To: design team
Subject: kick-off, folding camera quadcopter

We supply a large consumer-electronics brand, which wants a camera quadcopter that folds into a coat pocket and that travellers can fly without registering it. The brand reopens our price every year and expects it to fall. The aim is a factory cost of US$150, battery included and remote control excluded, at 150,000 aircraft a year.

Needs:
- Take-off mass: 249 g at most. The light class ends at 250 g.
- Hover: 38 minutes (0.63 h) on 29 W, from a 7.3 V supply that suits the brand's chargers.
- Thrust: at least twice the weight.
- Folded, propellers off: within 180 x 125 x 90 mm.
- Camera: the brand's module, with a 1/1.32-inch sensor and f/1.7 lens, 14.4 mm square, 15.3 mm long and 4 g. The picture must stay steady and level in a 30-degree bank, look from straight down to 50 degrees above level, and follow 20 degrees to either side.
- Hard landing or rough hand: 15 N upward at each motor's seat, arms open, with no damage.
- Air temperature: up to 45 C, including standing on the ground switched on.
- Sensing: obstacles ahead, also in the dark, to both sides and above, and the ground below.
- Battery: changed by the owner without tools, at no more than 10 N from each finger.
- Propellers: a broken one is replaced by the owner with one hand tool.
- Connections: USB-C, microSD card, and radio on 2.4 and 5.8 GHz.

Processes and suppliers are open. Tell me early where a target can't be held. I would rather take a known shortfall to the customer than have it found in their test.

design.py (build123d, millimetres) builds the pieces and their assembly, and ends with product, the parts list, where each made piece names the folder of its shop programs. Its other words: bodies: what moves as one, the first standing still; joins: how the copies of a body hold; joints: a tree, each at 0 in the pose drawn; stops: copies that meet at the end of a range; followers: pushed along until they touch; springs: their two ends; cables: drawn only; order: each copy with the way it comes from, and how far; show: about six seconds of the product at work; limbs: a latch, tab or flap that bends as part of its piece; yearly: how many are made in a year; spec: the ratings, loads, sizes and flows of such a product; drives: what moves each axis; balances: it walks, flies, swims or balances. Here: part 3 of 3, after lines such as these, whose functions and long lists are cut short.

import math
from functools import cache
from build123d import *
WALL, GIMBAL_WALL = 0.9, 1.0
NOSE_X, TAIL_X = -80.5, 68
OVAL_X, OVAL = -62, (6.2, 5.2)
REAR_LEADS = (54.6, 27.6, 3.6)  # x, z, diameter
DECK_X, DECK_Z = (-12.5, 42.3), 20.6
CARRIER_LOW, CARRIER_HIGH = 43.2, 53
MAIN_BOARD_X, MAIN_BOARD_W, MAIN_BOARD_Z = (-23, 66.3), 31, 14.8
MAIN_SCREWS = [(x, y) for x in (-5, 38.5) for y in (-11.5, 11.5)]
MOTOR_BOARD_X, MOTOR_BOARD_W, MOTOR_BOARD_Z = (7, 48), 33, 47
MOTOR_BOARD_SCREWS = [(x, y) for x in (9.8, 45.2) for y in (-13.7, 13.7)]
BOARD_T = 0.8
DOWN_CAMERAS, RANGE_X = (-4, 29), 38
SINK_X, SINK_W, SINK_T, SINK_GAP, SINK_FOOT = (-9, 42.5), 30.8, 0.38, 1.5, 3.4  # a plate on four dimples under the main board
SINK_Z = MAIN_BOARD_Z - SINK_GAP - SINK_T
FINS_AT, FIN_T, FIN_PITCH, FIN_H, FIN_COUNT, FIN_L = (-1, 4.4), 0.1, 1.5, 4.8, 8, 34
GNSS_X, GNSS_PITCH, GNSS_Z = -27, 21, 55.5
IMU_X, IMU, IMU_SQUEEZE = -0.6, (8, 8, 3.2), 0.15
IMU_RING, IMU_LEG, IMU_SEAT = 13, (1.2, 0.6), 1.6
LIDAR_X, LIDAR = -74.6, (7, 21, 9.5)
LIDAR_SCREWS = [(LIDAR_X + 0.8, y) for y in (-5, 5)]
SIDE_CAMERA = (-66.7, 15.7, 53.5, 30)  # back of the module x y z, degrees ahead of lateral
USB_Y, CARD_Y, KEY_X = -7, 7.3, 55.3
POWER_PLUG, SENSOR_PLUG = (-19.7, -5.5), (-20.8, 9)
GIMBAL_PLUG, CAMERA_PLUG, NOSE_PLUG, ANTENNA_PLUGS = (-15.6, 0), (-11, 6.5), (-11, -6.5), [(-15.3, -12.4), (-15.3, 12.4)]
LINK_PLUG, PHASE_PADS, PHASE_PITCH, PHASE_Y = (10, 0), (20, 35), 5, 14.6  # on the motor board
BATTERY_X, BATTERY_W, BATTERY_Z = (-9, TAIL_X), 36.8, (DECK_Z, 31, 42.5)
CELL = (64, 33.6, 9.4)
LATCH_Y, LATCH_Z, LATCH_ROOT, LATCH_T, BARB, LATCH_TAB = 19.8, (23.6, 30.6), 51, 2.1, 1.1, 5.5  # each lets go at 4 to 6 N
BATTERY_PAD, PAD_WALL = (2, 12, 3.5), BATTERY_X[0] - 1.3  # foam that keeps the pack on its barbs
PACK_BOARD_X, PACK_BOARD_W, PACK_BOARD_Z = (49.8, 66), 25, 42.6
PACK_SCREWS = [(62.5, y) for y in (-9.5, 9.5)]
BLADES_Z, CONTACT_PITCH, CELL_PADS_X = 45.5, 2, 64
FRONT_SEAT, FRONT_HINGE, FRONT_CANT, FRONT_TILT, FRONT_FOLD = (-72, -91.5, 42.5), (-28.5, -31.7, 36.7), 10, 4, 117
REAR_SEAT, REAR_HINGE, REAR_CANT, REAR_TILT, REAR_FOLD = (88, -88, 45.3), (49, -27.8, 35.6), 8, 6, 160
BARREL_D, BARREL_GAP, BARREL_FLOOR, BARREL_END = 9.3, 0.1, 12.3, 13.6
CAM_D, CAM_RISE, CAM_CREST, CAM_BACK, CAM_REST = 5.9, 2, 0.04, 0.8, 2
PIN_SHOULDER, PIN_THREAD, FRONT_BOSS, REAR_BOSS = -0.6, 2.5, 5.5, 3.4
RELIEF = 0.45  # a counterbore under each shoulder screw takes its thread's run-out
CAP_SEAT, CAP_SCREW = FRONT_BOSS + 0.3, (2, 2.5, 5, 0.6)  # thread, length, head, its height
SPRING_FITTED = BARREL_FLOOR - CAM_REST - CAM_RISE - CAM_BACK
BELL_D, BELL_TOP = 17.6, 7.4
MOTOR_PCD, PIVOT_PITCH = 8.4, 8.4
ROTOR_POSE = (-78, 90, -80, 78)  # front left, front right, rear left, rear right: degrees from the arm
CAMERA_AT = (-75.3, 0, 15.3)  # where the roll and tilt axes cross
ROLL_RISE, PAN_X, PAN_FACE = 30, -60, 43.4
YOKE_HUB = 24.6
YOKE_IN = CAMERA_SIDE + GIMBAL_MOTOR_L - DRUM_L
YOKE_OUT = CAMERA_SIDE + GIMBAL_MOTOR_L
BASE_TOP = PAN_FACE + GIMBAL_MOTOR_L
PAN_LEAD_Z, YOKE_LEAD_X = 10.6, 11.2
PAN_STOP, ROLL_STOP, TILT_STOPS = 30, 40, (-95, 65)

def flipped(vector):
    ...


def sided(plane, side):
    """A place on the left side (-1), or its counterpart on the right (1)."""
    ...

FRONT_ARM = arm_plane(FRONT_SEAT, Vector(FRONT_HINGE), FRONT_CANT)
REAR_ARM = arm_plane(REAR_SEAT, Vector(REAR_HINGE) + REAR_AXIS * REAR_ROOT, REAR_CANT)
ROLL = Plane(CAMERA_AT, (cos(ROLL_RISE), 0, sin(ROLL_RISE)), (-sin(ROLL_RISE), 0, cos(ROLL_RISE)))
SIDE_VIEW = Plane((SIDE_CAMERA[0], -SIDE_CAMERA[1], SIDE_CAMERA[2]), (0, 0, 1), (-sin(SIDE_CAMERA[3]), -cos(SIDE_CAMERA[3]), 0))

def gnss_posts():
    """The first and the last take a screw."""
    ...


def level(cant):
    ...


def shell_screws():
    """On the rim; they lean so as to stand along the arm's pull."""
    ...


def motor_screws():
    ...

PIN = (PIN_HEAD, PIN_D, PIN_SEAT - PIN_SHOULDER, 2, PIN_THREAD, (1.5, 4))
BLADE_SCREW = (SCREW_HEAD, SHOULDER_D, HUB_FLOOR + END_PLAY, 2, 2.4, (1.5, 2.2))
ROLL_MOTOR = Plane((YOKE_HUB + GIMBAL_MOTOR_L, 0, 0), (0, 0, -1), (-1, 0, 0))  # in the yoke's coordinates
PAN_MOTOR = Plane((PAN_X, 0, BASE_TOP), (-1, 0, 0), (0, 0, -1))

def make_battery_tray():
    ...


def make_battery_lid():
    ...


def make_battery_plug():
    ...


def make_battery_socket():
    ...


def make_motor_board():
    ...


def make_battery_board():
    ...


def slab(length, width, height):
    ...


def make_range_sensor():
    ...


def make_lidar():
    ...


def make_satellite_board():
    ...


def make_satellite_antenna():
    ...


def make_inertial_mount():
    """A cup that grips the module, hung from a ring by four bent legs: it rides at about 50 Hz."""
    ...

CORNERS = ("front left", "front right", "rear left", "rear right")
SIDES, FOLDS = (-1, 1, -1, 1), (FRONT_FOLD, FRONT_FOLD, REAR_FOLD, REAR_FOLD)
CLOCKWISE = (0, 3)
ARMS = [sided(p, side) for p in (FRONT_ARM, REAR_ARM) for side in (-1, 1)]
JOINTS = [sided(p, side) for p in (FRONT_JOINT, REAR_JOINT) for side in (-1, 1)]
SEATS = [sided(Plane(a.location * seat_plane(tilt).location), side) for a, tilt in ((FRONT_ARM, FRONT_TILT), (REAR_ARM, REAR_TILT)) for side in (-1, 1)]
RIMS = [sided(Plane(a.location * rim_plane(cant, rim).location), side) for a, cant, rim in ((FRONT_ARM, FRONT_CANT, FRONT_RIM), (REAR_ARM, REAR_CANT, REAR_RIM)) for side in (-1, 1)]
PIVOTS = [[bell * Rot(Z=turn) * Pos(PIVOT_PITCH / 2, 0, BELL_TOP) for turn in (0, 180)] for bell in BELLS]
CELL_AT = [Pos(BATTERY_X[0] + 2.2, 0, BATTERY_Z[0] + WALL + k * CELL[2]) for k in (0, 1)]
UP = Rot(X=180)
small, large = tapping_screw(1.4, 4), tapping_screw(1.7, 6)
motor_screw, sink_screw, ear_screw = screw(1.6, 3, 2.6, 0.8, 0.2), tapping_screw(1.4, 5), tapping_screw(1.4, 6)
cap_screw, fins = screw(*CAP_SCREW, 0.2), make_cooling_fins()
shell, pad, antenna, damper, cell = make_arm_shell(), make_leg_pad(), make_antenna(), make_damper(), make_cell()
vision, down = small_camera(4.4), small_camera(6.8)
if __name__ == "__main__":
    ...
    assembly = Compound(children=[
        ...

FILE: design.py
        *[Pos(FINS_AT[0], y, SINK_Z - FIN_H) * Rot(Z=-90) * fins for y in (-FINS_AT[1], FINS_AT[1] + (FIN_COUNT - 1) * FIN_PITCH)],  # Cooling fins
        *[Pos(x, y, MAIN_BOARD_Z - SINK_T) * UP * sink_screw for x, y in MAIN_SCREWS],  # Sink screw
        *[Pos(x, 0, MAIN_BOARD_Z) * UP * down for x in DOWN_CAMERAS],  # Downward camera
        Pos(RANGE_X, 0, MAIN_BOARD_Z) * UP * make_range_sensor(),  # Range sensor-1
        Pos(Z=MOTOR_BOARD_Z) * make_motor_board(),  # Motor board-1
        Pos(MOTOR_BOARD_X[1], 0, BLADES_Z) * make_battery_plug(),  # Battery plug-1
        *[Pos(x, y, MOTOR_BOARD_Z + BOARD_T) * small for x, y in MOTOR_BOARD_SCREWS],  # Board screw
        Pos(GNSS_X, 0, GNSS_Z) * make_satellite_board(),  # Satellite board-1
        Pos(GNSS_X, 0, GNSS_Z + BOARD_T) * make_satellite_antenna(),  # Satellite antenna-1
        *[Pos(x, y, GNSS_Z + BOARD_T) * small for x, y in gnss_posts()[::3]],  # Satellite screw
        Pos(IMU_X, 0, CARRIER_LOW + WALL) * make_inertial_mount(),  # Inertial mount-1
        Pos(IMU_X, 0, CARRIER_LOW + WALL + IMU_SEAT) * slab(*IMU),  # Inertial module-1
        Pos(LIDAR_X, 0, CARRIER_HIGH) * make_lidar(),  # Lidar-1
        *[Pos(x, y, CARRIER_HIGH + WALL) * motor_screw for x, y in LIDAR_SCREWS],  # Lidar screw
        *[place * vision for place in (SIDE_VIEW.location, sided(SIDE_VIEW, 1).location, Pos(OVAL_X, 0, CARRIER_HIGH + WALL))],  # Vision camera
        Pos(PAD_WALL + BATTERY_PAD[0] / 2, 0, DECK_Z + 1.8) * slab(*BATTERY_PAD),  # Battery pad-1
        Location() * make_battery_tray(),  # Battery tray-1
        Location() * make_battery_lid(),  # Battery lid-1
        *[place * cell for place in CELL_AT],  # Cell
        Pos(Z=PACK_BOARD_Z) * make_battery_board(),  # Battery board-1
        Pos(PACK_BOARD_X[0], 0, BLADES_Z) * make_battery_socket(),  # Battery socket-1
        *[Pos(x, y, PACK_BOARD_Z) * UP * small for x, y in PACK_SCREWS],  # Battery screw
    ])


def made(name, material, finish, **more):
    return {name: {"folder": name.lower().replace(" ", "_"), "material": material, "finish": finish, **more}}


def bought(name, sold_as, material, finish, grams, **more):
    return {name: {"bought": sold_as, "material": material, "finish": finish, "grams": grams, **more}}


def thread(male, d, pitch, start, end):
    return {"male": male, "d": d, "pitch": pitch, "from": list(start), "to": list(end)}


def copies(name, *numbers):
    """The copies from the first number to the last."""
    return [f"{name}-{n}" for n in range(numbers[0], numbers[-1] + 1)]


def put(names, way, travel=30):
    return {"put": names if isinstance(names, list) else [names], "from": list(Vector(way).normalized()), "travel": travel}


WHITE, GRAPHITE, BLACK, TINTED = "#dcdce4 plastic", "#26272c plastic", "#141416 plastic", "#12141c plastic"
MOTOR = "brushless outrunner motor 1403, 2200 KV, 7.3 V, 6 A, two ball bearings 2 x 5 x 2"
GIMBAL_MOTOR = "brushless gimbal motor 12.4 x 6.2, 7.3 V, 0.4 A, hollow shaft 4 x 3, ball bearings, two linear Hall sensors"
SATELLITE = "GNSS module with ceramic patch antenna and compass, 3.3 V"
FLANGED = "flanged ball bearing MF74ZZ, 4 x 7 x 2.5"
MOTOR_SCREW = dict(sold_as="precision pan head screw M1.6 x 3, cross recess, with locking patch", material="steel", finish="blackened steel", grams=0.07, threads=[thread(True, 1.6, 0.35, (0, 0, 0), (0, 0, -3))])
ARM_NAMES, BASES = ([f"{name} {piece}-1" for name in ("Left front", "Right front", "Left rear", "Right rear")] for piece in ("arm", "hinge base"))
BASE_SCREWS = [["Front hinge screw-1"], ["Front hinge screw-2"], copies("Rear hinge screw", 1, 2), copies("Rear hinge screw", 3, 4)]
SPRINGS = copies("Hinge spring", 1, 4)
BLADES = [copies("Clockwise blade", 1, 2), copies("Anticlockwise blade", 1, 2), copies("Anticlockwise blade", 3, 4), copies("Clockwise blade", 3, 4)]

pieces = {
    **made("Frame", "PC-ABS", WHITE), **made("Top cover", "PC-ABS", WHITE), **made("Belly cover", "PC-ABS", WHITE), **made("Carrier", "PC-ABS", BLACK),
    **made("Nose window", "PC", "#18181a plastic"), **made("Left teardrop window", "PC", TINTED), **made("Right teardrop window", "PC", TINTED),
    **made("Oval window", "PC", "#30344a plastic"), **made("Light strip", "PC", "#55566a plastic"),
    **made("Left vent", "PC-ABS", "#3a3b40 plastic"), **made("Right vent", "PC-ABS", "#3a3b40 plastic"), **made("Power key", "TPU", WHITE),
    **made("Left front arm", "PA6-GF30", WHITE), **made("Right front arm", "PA6-GF30", WHITE), **made("Left rear arm", "PA6-GF30", WHITE), **made("Right rear arm", "PA6-GF30", WHITE),
    **made("Arm shell", "PA6-GF30", WHITE), **made("Leg pad", "TPU", "#cfd0d8 plastic"), **made("Antenna", "FR4", "black"),
    **made("Hinge pin", "bolt steel 23MnB4", "blackened steel", threads=[thread(True, 2, 0.4, (0, 0, -PIN[2]), (0, 0, -PIN[2] - PIN[4]))]),
    **{name: piece for base, boss in zip(BASES, (FRONT_BOSS, FRONT_BOSS, REAR_BOSS, REAR_BOSS))
       for name, piece in made(base[:-2], "aluminium A380", "aluminium", threads=[thread(False, 2, 0.4, (0, 0, PIN_SHOULDER - RELIEF), (0, 0, -boss))]).items()},
    **made("Sliding cam", "acetal (POM)", BLACK), **made("Hinge spring", "spring steel", "steel"),
    **made("Clockwise blade", "PA6-GF30", "#45474f plastic"), **made("Anticlockwise blade", "PA6-GF30", "#45474f plastic"),
    **made("Blade screw", "bolt steel 23MnB4", "blackened steel", threads=[thread(True, 2, 0.4, (0, 0, -BLADE_SCREW[2]), (0, 0, -BLADE_SCREW[2] - BLADE_SCREW[4]))]),
    **made("Damper", "silicone", "#50525a plastic"), **made("Gimbal base", "PC", BLACK), **made("Roll cap", "PC-ABS", GRAPHITE), **made("Yoke cover", "PC-ABS", GRAPHITE),
    **made("Pan arm", "aluminium A380", "#26272c paint"), **made("Yoke", "PA6-GF30", GRAPHITE), **made("Tilt pivot", "stainless steel 303", "stainless steel"),
    **made("Camera housing", "PC-ABS", GRAPHITE), **made("Camera back", "aluminium A380", "#26272c paint"),
    **made("Heat sink", "aluminium 1050-H14", "aluminium"), **made("Cooling fins", "aluminium 3003-H14", "aluminium"),
    **made("Main board", "FR4", "black"), **made("Motor board", "FR4", "black"), **made("Battery board", "FR4", "green"), **made("Inertial mount", "silicone", "#50525a plastic"),
    **made("Battery tray", "PC-ABS V0", "#b8b9c0 plastic"), **made("Battery lid", "PC-ABS V0", "#b8b9c0 plastic"),
    **{f"{name} screw": {"bought": "TAPPING 1.4x4", "finish": "blackened steel"} for name in ("Belly", "Carrier", "Shell", "Camera", "Board", "Satellite", "Battery", "Front hinge")},
    **{f"{name} screw": {"bought": "TAPPING 1.4x6", "finish": "blackened steel"} for name in ("Rear hinge", "Side")},
    "Cover screw": {"bought": "TAPPING 1.7x6", "finish": "blackened steel"}, "Sink screw": {"bought": "TAPPING 1.4x5", "finish": "blackened steel"},
    **bought("Motor screw", **MOTOR_SCREW), **bought("Lidar screw", **MOTOR_SCREW),

    **bought("Hinge cap screw", "wafer head screw M2 x 2.5, head 5 x 0.6, with locking patch", "steel", "zinc steel", 0.13, threads=[thread(True, 2, 0.4, (0, 0, 0), (0, 0, -CAP_SCREW[1]))]),
    **bought("Cable bush", "slit rubber cable bush 3.6 x 2.8 x 1.8", "rubber", "black rubber", 0.01),
    **bought("Pivot bush", "slit nylon cable bush 3 x 2.4 x 5.7", "nylon", BLACK, 0.02),
    **bought("Hinge shim", "PTFE washer 3 x 6.8 x 0.2", "PTFE", "black plastic", 0.01),
    **bought("Motor base", MOTOR, "aluminium", "black anodised", 0.7, threads=[thread(False, 1.6, 0.35, (x, y, 0), (x, y, 1.8)) for x, y in motor_screws()]),
    **bought("Motor stator", MOTOR, "copper on silicon steel", "copper", 2.8), **bought("Motor bearing", MOTOR, "bearing steel", "steel", 0.2),
    **bought("Motor bell", MOTOR, "aluminium, steel and magnets", "#2c2c2e paint", 3.1, threads=[thread(False, 2, 0.4, (x, 0, BELL_TOP - RELIEF), (x, 0, 5)) for x in (-PIVOT_PITCH / 2, PIVOT_PITCH / 2)]),
    **bought("Gimbal stator", GIMBAL_MOTOR, "copper on silicon steel", "copper", 1.3), **bought("Gimbal rotor", GIMBAL_MOTOR, "steel and magnets", "#26272c paint", 1.2),
    **bought("Tilt bearing outer ring", FLANGED, "bearing steel", "steel", 0.25), **bought("Tilt bearing inner ring", FLANGED, "bearing steel", "steel", 0.15),
    **bought("Camera module", "camera module, 1/1.32 inch 48 MP sensor, f/1.7 lens, with gyro, 3.3 V", "glass and plastic", "#3c4444 plastic", 4),
    **bought("Camera glass", "coated cover glass 16.6 x 13.4 x 0.6", "glass", "clear", 0.3),
    **bought("Processor", "flight and image processor with stacked memory, BGA 13 x 13, 2.6 W", "silicon and epoxy", BLACK, 0.5),
    **bought("Thermal pad", "thermal gap pad 13 x 13, squeezed to 0.3", "silicone", "#58a8d8 plastic", 0.2),
    **bought("Radio", "dual-band radio transceiver, QFN 5 x 5, 3.3 V, 2.4 W", "silicon and epoxy", BLACK, 0.07),
    **bought("Radio thermal pad", "thermal gap pad 5 x 5, squeezed to 0.6", "silicone", "#58a8d8 plastic", 0.05),
    **bought("Downward camera", "fisheye camera module 5 x 5 x 6.8, 3.3 V", "glass and plastic", BLACK, 0.3),
    **bought("Vision camera", "fisheye camera module 5 x 5 x 4.4, 3.3 V", "glass and plastic", BLACK, 0.25),
    **bought("Range sensor", "infrared time-of-flight range sensor, 3.3 V", "plastic", BLACK, 0.4),
    **bought("Lidar", "solid-state LiDAR module 21 x 9.5 x 7, 3.3 V", "plastic", BLACK, 1.8, threads=[thread(False, 1.6, 0.35, (x - LIDAR_X, y, 0), (x - LIDAR_X, y, -2.8)) for x, y in LIDAR_SCREWS]),
    **bought("Satellite board", SATELLITE, "FR4", BLACK, 1.3), **bought("Satellite antenna", SATELLITE, "ceramic", "#d2a684 plastic", 4.2),
    **bought("Inertial module", "inertial module with barometer and steel weight, 3.3 V", "FR4 and steel", "steel", 1),
    **bought("Cell", "lithium-ion pouch cell 943464, 3.65 V, 2590 mAh, 20 A", "lithium-ion pouch", "aluminium", 34),
    **bought("Battery pad", "self-adhesive polyurethane foam pad 12 x 3.5 x 2", "foam", "black rubber", 0.03),
    **bought("Battery plug", "blade battery connector, 6 pins, pitch 2, 12 A a blade, plug", "brass and plastic", "brass", 0.5),
    **bought("Battery socket", "blade battery connector, 6 pins, pitch 2, 12 A a blade, socket with sprung contacts that float 0.3", "bronze and plastic", BLACK, 0.5),
}

bodies = {"frame": ["Frame-1"]}
joints, stops, followers, springs, drives, joins, hinge_steps, blade_steps = ([] for _ in range(8))
for k, corner in enumerate(CORNERS):
    n, front, joint, seat = k + 1, k < 2, JOINTS[k], SEATS[k]
    motor = [f"Motor base-{n}", f"Motor stator-{n}", *copies("Motor bearing", 2 * n - 1, 2 * n)]
    motor_fixings, shell_fixings, blade_fixings = copies("Motor screw", 3 * n - 2, 3 * n), copies("Shell screw", 2 * n - 1, 2 * n), copies("Blade screw", 2 * n - 1, 2 * n)
    bodies[f"{corner} arm"] = [ARM_NAMES[k], f"Arm shell-{n}", *shell_fixings, *motor, *motor_fixings, f"Hinge shim-{n}", SPRINGS[k], *[f"Leg pad-{n}", f"Antenna-{n}"] * front]
    bodies[f"{corner} cam"] = [f"Sliding cam-{n}"]
    bodies[f"{corner} rotor"] = [f"Motor bell-{n}", *blade_fixings]
    stowed = {f"{corner} rotor": -ROTOR_POSE[k]}
    if front:
        stowed |= {f"{CORNERS[k + 2]} rotor": -ROTOR_POSE[k + 2], f"{CORNERS[k + 2]} fold": REAR_FOLD}
    joints += [
        {"name": f"{corner} fold", "type": "hinge", "on": "frame", "moves": f"{corner} arm", "at": joint.origin, "axis": joint.z_dir * SIDES[k], "range": [0, FOLDS[k]],
         "after": stowed, "holds_by": [f"Sliding cam-{n}", BASES[k]], "lifted": True},
        {"name": f"{corner} cam", "type": "slide", "on": f"{corner} arm", "moves": f"{corner} cam", "at": joint.origin, "axis": joint.z_dir,
         "range": [-0.1, CAM_RISE * FOLDS[k] / 180]},
        {"name": f"{corner} rotor", "type": "hinge", "on": f"{corner} arm", "moves": f"{corner} rotor", "at": seat.origin, "axis": seat.z_dir},
    ]
    for b, (blade, place) in enumerate(zip(BLADES[k], PIVOTS[k]), 1):
        bodies[f"{corner} blade {b}"] = [blade]
        joints.append({"name": f"{corner} blade {b}", "type": "hinge", "on": f"{corner} rotor", "moves": f"{corner} blade {b}", "at": place.position, "axis": seat.z_dir,
                       "range": [-136, 132] if k in CLOCKWISE else [-132, 136], "holds_by": "load"})
    stops += [{"joint": f"{corner} fold", "at": at, "between": [ARM_NAMES[k], BASES[k]]} for at in (0, FOLDS[k])]
    followers.append({"joint": f"{corner} cam", "between": [f"Sliding cam-{n}", BASES[k]], "toward": -1})
    springs.append({"copy": SPRINGS[k], "from": [f"{corner} cam", joint.from_local_coords((0, 0, BARREL_FLOOR - SPRING_FITTED))], "to": [f"{corner} arm", joint.from_local_coords((0, 0, BARREL_FLOOR))]})
    drives.append({"joint": f"{corner} rotor", "by": [f"Motor base-{n}", f"Motor bell-{n}"], "rated": 0.012, "peak": 0.025, "speed": 60000, "brake": False})
    joins += [[f"Leg pad-{n}", ARM_NAMES[k], "glue"], [f"Antenna-{n}", f"Leg pad-{n}", "glue"]] * front
    # The glue on pins and blade screws is thread locker, which a driver breaks
    joins += [[f"Hinge pin-{n}", BASES[k], "glue"], *([name, f"Motor bell-{n}", "glue"] for name in blade_fixings)]
    steps = [{"put": [ARM_NAMES[k]]}, put([*motor, f"Motor bell-{n}"], seat.z_dir), put(motor_fixings, -seat.z_dir)]
    if front:
        steps += [put(f"Antenna-{n}", -ARMS[k].z_dir, 40), put(f"Leg pad-{n}", -ARMS[k].z_dir)]
    steps += [put(f"Arm shell-{n}", -ARMS[k].z_dir, 45), put(shell_fixings, -Plane(RIMS[k].location * shell_screws()[0]).z_dir)]
    steps += [put(name, -joint.z_dir, 15) for name in (SPRINGS[k], f"Sliding cam-{n}")]  # with silicone grease on cams, keys and journals
    hinge_steps += [put(BASES[k], joint.z_dir if front else joint.y_dir * -SIDES[k], 15), put(BASE_SCREWS[k], (0, 0, -1 if front else 1), 15),
                    *[put(f"Hinge cap screw-{n}", -joint.z_dir, 15)] * front, {"group": f"{corner} arm", "steps": steps},
                    {"put": [f"@{corner} arm"], "path": [list(joint.z_dir * 5), list(Vector(ARMS[k].x_dir.X, ARMS[k].x_dir.Y) * 40)]},
                    {"group": f"{corner} pin", "steps": [{"put": [f"Hinge pin-{n}"]}, put(f"Hinge shim-{n}", -joint.z_dir, 20)]}, put(f"@{corner} pin", joint.z_dir, 20)]
    blade_steps += [put(BLADES[k], seat.z_dir, 15), put(blade_fixings, seat.z_dir, 15)]

bodies |= {
    "pan arm": ["Pan arm-1", "Gimbal rotor-1", "Gimbal stator-2", "Roll cap-1", "Cable bush-1"],
    "yoke": ["Yoke-1", "Gimbal rotor-2", "Gimbal stator-3", *copies("Yoke cover", 1, 2), "Tilt bearing outer ring-1"],
    "camera": ["Camera housing-1", "Gimbal rotor-3", "Camera back-1", "Camera module-1", "Camera glass-1", *copies("Camera screw", 1, 2), "Tilt pivot-1", "Pivot bush-1", "Tilt bearing inner ring-1"],
    "battery": ["Battery tray-1", "Battery lid-1", *copies("Cell", 1, 2), "Battery board-1", "Battery socket-1", *copies("Battery screw", 1, 2)],
}
LATCH_SWING = 4.6
latches = [{"name": name, "of": "Battery tray-1", "at": [LATCH_ROOT, side * (LATCH_Y + LATCH_T / 2), sum(LATCH_Z) / 2], "axis": [0, 0, -side], "range": [0, LATCH_SWING],
            "box": [[LATCH_ROOT, side * (LATCH_Y + 1.6) - 2.1, LATCH_Z[0] - 0.5], [TAIL_X + LATCH_TAB + 1, side * (LATCH_Y + 1.6) + 2.1, LATCH_Z[1] + 0.5]]}
           for name, side in (("left latch", -1), ("right latch", 1))]
limbs = [*latches, {"name": "power key", "of": "Power key-1", "at": [KEY_X, -21.4, 13], "axis": [-1, 0, 0], "range": [0, 8], "box": [[49, -25, 13], [62, -15, 22]]}]
stops.append({"joint": "battery", "at": -0.2, "between": ["Battery tray-1", "Frame-1"]})
joints += [
    {"name": "battery", "type": "slide", "on": "frame", "moves": "battery", "at": [TAIL_X, 0, BATTERY_Z[1]], "axis": [1, 0, 0], "range": [-0.2, 80], "comes_out": True,
     "after": {limb["name"]: LATCH_SWING for limb in latches}, "holds_by": ["Battery tray-1", "Frame-1"]},
    {"name": "pan", "type": "hinge", "on": "frame", "moves": "pan arm", "at": PAN_MOTOR.origin, "axis": [0, 0, 1], "range": [-PAN_STOP, PAN_STOP]},
    # Until take-off the controller keeps the roll within 25 degrees, where the yoke clears the ground.
    {"name": "roll", "type": "hinge", "on": "pan arm", "moves": "yoke", "at": CAMERA_AT, "axis": ROLL.x_dir, "range": [-ROLL_STOP, ROLL_STOP]},
    {"name": "tilt", "type": "hinge", "on": "yoke", "moves": "camera", "at": CAMERA_AT, "axis": [0, 1, 0], "range": list(TILT_STOPS)},
]
stops += [{"joint": joint["name"], "at": at, "between": pair} for joint, pair in zip(joints[-3:], (["Pan arm-1", "Gimbal base-1"], ["Yoke-1", "Pan arm-1"], ["Camera housing-1", "Yoke-1"]))
          for at in joint["range"]]
drives += [{"joint": name, "by": [f"Gimbal stator-{n}", f"Gimbal rotor-{n}"], "rated": 0.003, "peak": 0.006, "speed": 100, "brake": False} for n, name in enumerate(("pan", "roll", "tilt"), 1)]
WINDOWS = ["Left teardrop window-1", "Right teardrop window-1", "Oval window-1", "Light strip-1", "Left vent-1", "Right vent-1"]
UNDER_BOARD, GAP_PADS = ["Processor-1", "Radio-1", *copies("Downward camera", 1, 2), "Range sensor-1"], ["Thermal pad-1", "Radio thermal pad-1"]
joins += [
    *([name, "Top cover-1", "glue"] for name in ("Nose window-1", *WINDOWS)), ["Power key-1", "Frame-1", "glue"], ["Battery pad-1", "Frame-1", "glue"],
    *([damper, plate, "snap"] for damper in copies("Damper", 1, 4) for plate in ("Carrier-1", "Gimbal base-1")),
    *([f"Gimbal stator-{n}", link, "glue"] for n, link in enumerate(("Gimbal base-1", "Pan arm-1", "Yoke-1"), 1)),
    *([f"Gimbal rotor-{n}", link, "glue"] for n, link in enumerate(("Pan arm-1", "Yoke-1", "Camera housing-1"), 1)),
    ["Roll cap-1", "Pan arm-1", "glue"], ["Yoke cover-1", "Yoke-1", "glue"], ["Yoke cover-2", "Yoke-1", "glue"],
    ["Tilt bearing outer ring-1", "Yoke-1", "glue"], ["Tilt pivot-1", "Tilt bearing inner ring-1", "glue"], ["Tilt pivot-1", "Camera housing-1", "glue"], ["Pivot bush-1", "Tilt pivot-1", "glue"],
    ["Cable bush-1", "Pan arm-1", "glue"], ["Camera glass-1", "Camera housing-1", "glue"], ["Camera module-1", "Camera back-1", "glue"],
    *([name, "Main board-1", "solder"] for name in UNDER_BOARD),
    *([name, "Heat sink-1", "glue"] for name in GAP_PADS),  # they hold by their own tack
    *([name, "Heat sink-1", "glue"] for name in copies("Cooling fins", 1, 2)),  # conductive epoxy
    ["Battery plug-1", "Motor board-1", "solder"], ["Battery socket-1", "Battery board-1", "solder"],
    *([name, "Carrier-1", "glue"] for name in copies("Vision camera", 1, 3)), ["Inertial mount-1", "Carrier-1", "press"], ["Inertial module-1", "Inertial mount-1", "press"],
    ["Cell-1", "Battery tray-1", "glue"], ["Cell-2", "Cell-1", "glue"],  # double-sided tape
    ["Battery lid-1", "Battery tray-1", "glue"],
]

ABOVE, BELOW, AHEAD, BEHIND, LEFT, RIGHT = (0, 0, 1), (0, 0, -1), (-1, 0, 0), (1, 0, 0), (0, -1, 0), (0, 1, 0)
order = [
    {"put": ["Frame-1"]},
    *hinge_steps,
    {"put": ["Power key-1"], "path": [[0, 1.2, 0], [0, 0, 1.5], [0, 0.7, 0], [0, 0, 40]]}, put("Battery pad-1", BEHIND, 10),
    {"group": "main board", "steps": [{"put": ["Main board-1"]}, put(UNDER_BOARD, BELOW, 10)]},
    {"put": ["@main board"], "path": [[-1.3, 0, 0], [0, 0, -2.4], [-2.5, 0, 0], [0, 0, -1.2], [-10, 0, 0], [0, 0, -1.4], [-11.4, 0, 0], [0, 0, -30]]},
    {"group": "heat sink", "steps": [{"put": ["Heat sink-1"]}, put(copies("Cooling fins", 1, 2), BELOW, 10), put(GAP_PADS, ABOVE, 10)]},
    put("@heat sink", BELOW), put(copies("Sink screw", 1, 4), BELOW),
    {"group": "motor board", "steps": [{"put": ["Motor board-1"]}, put("Battery plug-1", BELOW, 10)]},
    {"group": "carrier", "steps": [
        {"put": ["Carrier-1"]}, put("Lidar-1", BELOW, 15), put(copies("Lidar screw", 1, 2), ABOVE, 10), put("Vision camera-1", SIDE_VIEW.z_dir, 10),
        put("Vision camera-2", flipped(SIDE_VIEW.z_dir), 10), put(["Vision camera-3", "Inertial mount-1"], ABOVE, 15), put("Inertial module-1", ABOVE, 15),
        put(["Satellite board-1", "Satellite antenna-1"], ABOVE, 10), put(copies("Satellite screw", 1, 2), ABOVE, 10), put("@motor board", ABOVE, 20), put(copies("Board screw", 1, 4), ABOVE, 20)]},
    put("@carrier", ABOVE), put(copies("Carrier screw", 1, 2), ABOVE),
    {"group": "camera back", "steps": [{"put": ["Camera back-1"]}, put("Camera module-1", AHEAD, 20)]},
    {"group": "gimbal", "steps": [
        {"put": ["Camera housing-1"]}, put("Camera glass-1", AHEAD, 10), put("@camera back", BEHIND, 25), put(copies("Camera screw", 1, 2), BEHIND, 10),
        put("Yoke-1", ROLL.x_dir), put(["Gimbal stator-3", "Gimbal rotor-3"], LEFT, 12), put(["Tilt bearing outer ring-1", "Tilt bearing inner ring-1"], RIGHT, 12),
        put("Tilt pivot-1", RIGHT, 12), put("Pivot bush-1", RIGHT, 12), put("Yoke cover-1", LEFT, 10), put("Yoke cover-2", RIGHT, 10),
        put("Pan arm-1", ROLL.x_dir, 15), put("Cable bush-1", ROLL.x_dir, 10), put(["Gimbal stator-2", "Gimbal rotor-2"], ROLL.x_dir, 15), put("Roll cap-1", ROLL.x_dir, 15),
        put("Gimbal base-1", ABOVE, 10), put(["Gimbal stator-1", "Gimbal rotor-1"], ABOVE, 12), put(copies("Damper", 1, 4), ABOVE, 10)]},
    {"put": ["@gimbal"], "path": [[0, 0, -25], [-45, 0, 0]]},
    {"group": "top cover", "steps": [
        {"put": ["Top cover-1"]}, put("Nose window-1", AHEAD, 10), {"put": WINDOWS[:1], "path": [[0, 6, 0], [0, 0, -25]]}, {"put": WINDOWS[1:2], "path": [[0, -6, 0], [0, 0, -25]]},
        put(WINDOWS[2:], BELOW)]},
    put("@top cover", ABOVE), put(copies("Cover screw", 1, 4), BELOW, 55), put(copies("Side screw", 1, 2), BELOW, 45),
    put("Belly cover-1", BELOW), put(copies("Belly screw", 1, 4), BELOW),
    *blade_steps,
    {"group": "battery board", "steps": [{"put": ["Battery board-1"]}, put("Battery socket-1", ABOVE, 10)]},
    {"group": "battery lid", "steps": [{"put": ["Battery lid-1"]}, put("@battery board", BELOW, 20), put(copies("Battery screw", 1, 2), BELOW, 20)]},
    {"group": "battery", "steps": [{"put": ["Battery tray-1"]}, put("Cell-1", ABOVE), put("Cell-2", ABOVE), put("@battery lid", ABOVE)]},
    put("@battery", BEHIND, 85),
]

# Supply: two cells in series, 7.3 V; 4 A in hover, 10 A sustained, 17 A in bursts; through the battery board's 20 A fuse, shunt and switches to the blade connector on the motor board.
#   VBAT 7.3 V, 14 A: four rotor bridges, each a DRV8328B driver and six SiA462DJ (12 A), by three leads to its motor. A shunt holds each to 3.5 A of supply, 6 A in a phase; the driver trips at 8 to 11
#   VBAT 2.5 A, through a 4 A fuse and four 1 A contacts of the link cable: the main board
#     through a 1.5 A fuse of their own: three gimbal bridges STSPIN233, 0.4 A each, by the gimbal harness, which brings the Hall sensors back
#   3.3 V, 3 A, TPS62132, which the power key starts and the flight controller holds on: controller, radio (two coaxial leads to the leg antennas), camera and its gyro (camera harness),
#     LiDAR and vision cameras (nose flex), satellite and inertial modules (sensor leads), downward sensors and card (on the board)
#   1.1 V, 3 A, TPS62130, which the flight controller switches: the processor's core.  USB-C 5 V, 2 A: charger BQ25883 to VBAT
#   3.3 V, 0.15 A, LP2985, on with the main board: the motor board's controllers
# There are no brakes, fans or stop button: without the flight controller's ARM line in the link cable, the rotors' drivers sleep with every gate low.

def cable(d, finish, *runs):
    """runs: a body, the plane that the points are given in, and the points."""
    spots = [(body, plane.from_local_coords(p)) for body, plane, *points in runs for p in points]
    legs = [b[1] - a[1] for a, b in zip(spots, spots[1:])]
    ways = [(a / a.length ** 2 + b / b.length ** 2).normalized() for a, b in zip(legs, legs[1:])]
    first, last = (leg * (2 * leg.dot(way) / leg.length ** 2) - way for leg, way in ((legs[0], ways[0]), (legs[-1], ways[-1])))  # each end runs out in an arc
    return {"d": d, "finish": finish, "through": [[body, at, way] for (body, at), way in zip(spots, [first, *ways, last])]}


def mirrored(lead):
    """The same lead on the right side."""
    return lead | {"through": [[body.replace("left", "right"), flipped(at), flipped(way)] for body, at, way in lead["through"]]}


def within(plane, inner):
    return Plane(plane.location * inner.location)


def over_hinge(front, k=0):
    """Out of the arm's channel beside its barrel, and in through the body's wall."""
    if front:
        return [("front left arm", FRONT_BEAM, (-59, 2.2, -10 + k), (-63.4 - k, 0.6, -12.6 + k / 2), (-66.4 - k, -3.2, -15.6)),
                ("frame", Plane.XY, (-38.4 - k, -32, 26.6), (-38.4 - k, -26, 27.6), (-36.6 - k, -20.6, 25.4))]
    x, z, d = REAR_LEADS
    return [("rear left arm", REAR_BEAM, (-58, 2.2, -7.7 + k), (-61.6 - 0.6 * k, 2.2, -9.1 + 0.8 * k), (-63.6 - k, 2.4, -12.4), (-64.6 - k, 3.4, -16.2)),
            ("frame", Plane.XY, (x - k, -29.6, z - 0.3), (x - k, -26, z), (x + 0.3 - k, -23.7, z + 2.8))]


def motor_lead(front, phase):
    """The three phases, -1, 0 and 1, run side by side, and each is soldered flat on its pad."""
    along, body = (FRONT_BEAM, "front left arm") if front else (REAR_BEAM, "rear left arm")
    k, ahead = phase * LEAD_PITCH, 1 if front else -1
    pad, side, top = PHASE_PADS[not front] - ahead * phase * PHASE_PITCH, -17 + k, MOTOR_BOARD_Z + BOARD_T + 0.4
    in_arm = [(body, SEATS[0 if front else 2], (-5, k, 2.4), (-5, k, -1.2)),
              (body, along, (-8, 1 + k, -6.4 + k / 2), (-13, 2.3, -7 + k), (-18, 2.4, -7.1 + k), (-30, 2.5, -7.4 + k), (-52, 2.5, (-8.6 if front else -7.6) + k))]
    if front:  # under the bulkhead, with 12 of slack for the fold
        inside = [(-30, side, 21.6), (-23, side, 21.8), (-19, side, 27), (-19, side, 38), (-15, side, 46), (-8, side, top)]
    else:  # up behind the hinge, clear of the battery and its latch; the slack lies in a bow under the cover
        inside = [(55 - k, -23.3, 36), (55.4 - k, -22.8, 42), (56.4 - k, -19.6, 47.6), (56.6 - k, -14.6, 52), (53.4, -10.4 - k, 53.6), (49.2 + k, -12.6 - k / 2, 52.8), (47.6 + k, side + 0.6, top + 1.6)]
    onto_pad = [(pad - ahead * 4.4, side, top), (pad - ahead * 2.2, side + 0.6, top), (pad, -PHASE_Y, top)]
    return cable(0.8, ("black rubber", "grey rubber", "white rubber")[phase + 1], *in_arm, *over_hinge(front, k), ("frame", Plane.XY, *inside, *onto_pad))


LEAD_PITCH, MAIN_TOP = 0.85, MAIN_BOARD_Z + BOARD_T
FRONT_BEAM, REAR_BEAM = within(FRONT_ARM, level(FRONT_CANT)), within(REAR_ARM, level(REAR_CANT))
coax = cable(0.8, "grey rubber", ("front left arm", FRONT_ARM, (11.5, 0, -24), (10.7, 0, -19), (10.4, 0, -12), (8, 0, -8.2), (2, -1, -7.6)),
             ("front left arm", FRONT_BEAM, (-10, -2.4, -7), (-30, -2.5, -7.4), (-52, -2.5, -8.6), (-59, -2.2, -10), (-63.6, -2.2, -13), (-66.6, -4, -16.4)),
             ("frame", Plane.XY, (-36.6, -32, 26.4), (-36.6, -26, 27.4), (-35.6, -22, 30), (-35, -19, 33.6), (-34, -15.4, 34), (-32.8, -12.8, 30.8), (-31.6, -12.4, 25), (-30, -12.4, 17),
              (-25, -12.4, 13.4), (-20, -12.4, 13.2), (*ANTENNA_PLUGS[0], MAIN_BOARD_Z - 1.2)))
# Over each hinge the leads run in a braided sleeve, which takes the chafe and is stiff enough to push them back in.
sleeves = [cable(2.4, "black rubber", *over_hinge(front)) for front in (True, False)]
left_leads = [coax, *sleeves, *(motor_lead(front, k) for front in (True, False) for k in (-1, 0, 1))]


FLEX, ROLL_BACK, UNDER_MAIN = "#b4702c plastic", ROLL_MOTOR.origin.X, MAIN_BOARD_Z - 1.2


def from_below(plug, y):
    """From a plug under the main board, round its front edge and up ahead of the bulkhead."""
    return (*plug, UNDER_MAIN), (-19, plug[1], UNDER_MAIN - 0.7), (-27, plug[1], 14), (-33, (plug[1] + y) / 2, 22), (-33.5, y, 36), (-35, y, 46), (-41, y, 51.8)


def to_roll(plug, y):
    """On over the gimbal's base, down the pan shaft, and in under the roll cap."""
    return [("frame", Plane.XY, *from_below(plug, y), (PAN_X + 8, y, 52.2), (PAN_X + 3.5, y, 52.2), (PAN_X + 1, y, 51.2), (PAN_X, y, BASE_TOP - 0.9)),
            ("pan arm", Plane.XY, (PAN_X, y, PAN_FACE + 2.2), (PAN_X, y, PAN_FACE - 1.1)),
            ("pan arm", ROLL, (26.2, y, 13.2), (27.6, y, 11), (ROLL_BACK - 0.8, y, PAN_LEAD_Z - 0.3), (ROLL_BACK + 2, y, 8.8), (ROLL_BACK + 3.2, y, 5.6))]


def to_tilt(plug, y, side):
    """On through the roll shaft, and into one arm of the yoke."""
    return [*to_roll(plug, y), ("pan arm", ROLL, (ROLL_BACK + 2.3, y, 1.5), (ROLL_BACK - 1, y, 0), (ROLL_BACK - 4, y, 0)),
            ("yoke", ROLL, (YOKE_HUB - 1.2, y, 0), (20.2, side * 2.4, 0), (17.8, side * 6, 0), (15, side * 9.4, 0), (12.3, side * 11.9, 0),
             (YOKE_LEAD_X, side * (YOKE_IN + 1.6), 0), (10.1, side * (YOKE_OUT - 1.4), 0))]


def to_nose(y):
    return from_below(NOSE_PLUG, y)


def from_above(plug, y):
    """Down ahead of the battery, and round into a socket on the main board's front edge."""
    return (-17, y, 44), (-22, y, 30), (-28.6, (y + plug[1]) / 2, 23), (-28.4, plug[1], 18), (MAIN_BOARD_X[0] - 0.5, plug[1], MAIN_TOP + 1)


TABS_X, TABS_Z = CELL_AT[0].position.X + CELL[0] + 2.5, [place.position.Z + CELL[2] / 2 for place in CELL_AT]
cables = [
    *left_leads, *map(mirrored, left_leads),
    # Gimbal harness: a bundle of seven fine wires to each of the pan, roll and tilt motors. Camera harness: 22 micro-coaxial wires
    cable(0.8, "grey rubber", ("frame", Plane.XY, *from_below(GIMBAL_PLUG, -2.4), (-48, -2.6, 51.6), (PAN_X + 4.6, -3, BASE_TOP + 0.2))),
    cable(0.8, "grey rubber", *to_roll(GIMBAL_PLUG, -0.1), ("pan arm", ROLL, (ROLL_BACK + 2.5, 1.4, 2.8), (ROLL_BACK + 0.2, 3.6, 1.4))),
    cable(0.8, "grey rubber", *to_tilt(GIMBAL_PLUG, -0.9, -1), ("yoke", ROLL, (8.2, -YOKE_OUT - 0.2, 0), (5.6, -YOKE_OUT - 0.5, 0), (3.6, -YOKE_OUT - 0.3, 0))),
    cable(1.1, "black rubber", *to_tilt(CAMERA_PLUG, 0.8, 1), ("yoke", ROLL, (5.8, YOKE_OUT + 0.1, 0), (1.3, YOKE_OUT - 1.2, 0)),
          ("camera", Plane(CAMERA_AT), (0, YOKE_IN + 1.3, 0), (0.1, 11, 0), (1.5, 8.2, 0), (4.6, 6.9, 0))),
    # Nose flex: LiDAR and the three vision cameras
    cable(0.2, FLEX, ("frame", Plane.XY, *to_nose(-6), (-48, -6, 52.2), (-62, -6, 52.2), (-68, -6, 51.8), (LIDAR_X + LIDAR[0] / 2, -6, 50))),
    cable(0.2, FLEX, ("frame", Plane.XY, *to_nose(-3), (-46, -3, 52.8), (-53, -1, 54.8), (OVAL_X + 2.5, 0, 55))),
    *(cable(0.2, FLEX, ("frame", Plane.XY, *to_nose(-4.5), (-46, side * 2 - 2.5, 52.8), (-53, side * 6, 54.8), (-60, side * 12, 55.2), (-63.4, side * 16.6, 55.2),
                                     (SIDE_CAMERA[0] + 1.8, side * (SIDE_CAMERA[1] + 2.3), 55.2))) for side in (-1, 1)),
    # Link cable, and the sensor leads of the inertial and satellite modules
    cable(0.8, "black rubber", ("frame", Plane.XY, (*LINK_PLUG, MOTOR_BOARD_Z + BOARD_T + 4.3), (7.6, 0, 55.4), (1, -1, 55), (-11, -3, 49.4), *from_above(POWER_PLUG, -4))),
    cable(0.6, "grey rubber", ("frame", Plane.XY, (IMU_X, 2.4, 48.9), (-3, 2.6, 51), (-11, 5, 49.2), *from_above(SENSOR_PLUG, 7))),
    cable(0.6, "grey rubber", ("frame", Plane.XY, (GNSS_X + 3, 4, GNSS_Z - 1.2), (GNSS_X + 4, 4.4, 50), *from_above(SENSOR_PLUG, 5.6))),
    # In the battery: plus, minus, the strap between the cells and its tap
    *(cable(1.3, finish, ("battery", Plane.XY, (TABS_X, y, z), (CELL_PADS_X - 2, y, z + 1.7), (CELL_PADS_X, y, min(z + 9, PACK_BOARD_Z) - 1), (CELL_PADS_X, y, PACK_BOARD_Z)))
      for finish, y, z in (("red rubber", -5, TABS_Z[1]), ("black rubber", 5, TABS_Z[0]))),
    cable(0.3, "steel", ("battery", Plane.XY, (TABS_X, -5, TABS_Z[0]), (TABS_X + 1.6, -4, TABS_Z[0] + 1), (TABS_X + 1.6, 4, TABS_Z[1] - 1), (TABS_X, 5, TABS_Z[1]))),
    cable(0.6, "white rubber", ("battery", Plane.XY, (TABS_X, 4, TABS_Z[1]), (CELL_PADS_X - 2, 1.6, TABS_Z[1] + 1), (CELL_PADS_X, 0, TABS_Z[1] + 4), (CELL_PADS_X, 0, PACK_BOARD_Z))),
]


def spin(turns, stowed=False):
    """stowed: the blades come to rest along their arms."""
    return {f"{corner} rotor": 360 * turns * (-1 if k in CLOCKWISE else 1) - stowed * ROTOR_POSE[k] for k, corner in enumerate(CORNERS)}


def folded(*corners):
    return {f"{CORNERS[k]} fold": FOLDS[k] for k in corners}


product = {
    "name": "Compact folding camera quadcopter",
    "yearly": 150000,
    "pieces": pieces,
    "bodies": bodies,
    "joins": joins,
    "joints": joints,
    "stops": stops,
    "followers": followers,
    "springs": springs,
    "limbs": limbs,
    "drives": drives,
    "balances": True,
    "cables": cables,
    "order": order,
    "show": [
        {"move": {**spin(2), "tilt": -90}, "seconds": 1, "steady": True},
        {"move": {**spin(4), "tilt": 20, "pan": 20, "roll": 20}, "seconds": 1.2, "steady": True},
        {"move": {**spin(6), "tilt": 0, "pan": -20, "roll": -20}, "seconds": 1, "steady": True},
        {"move": {**spin(7, stowed=True), "pan": 0, "roll": 0}, "seconds": 0.8},
        {"move": folded(2, 3), "seconds": 1},
        {"move": folded(0, 1), "seconds": 1},
    ],
    "spec": {"grams": 249, "volts": 7.3, "watts": 29, "run_hours": 0.63,
             "loads": [{"on": name, "newtons": 15, "way": [0, 0, 1], "at": seat.origin} for name, seat in zip(ARM_NAMES, SEATS)]},  # a hard landing, or a hand
}
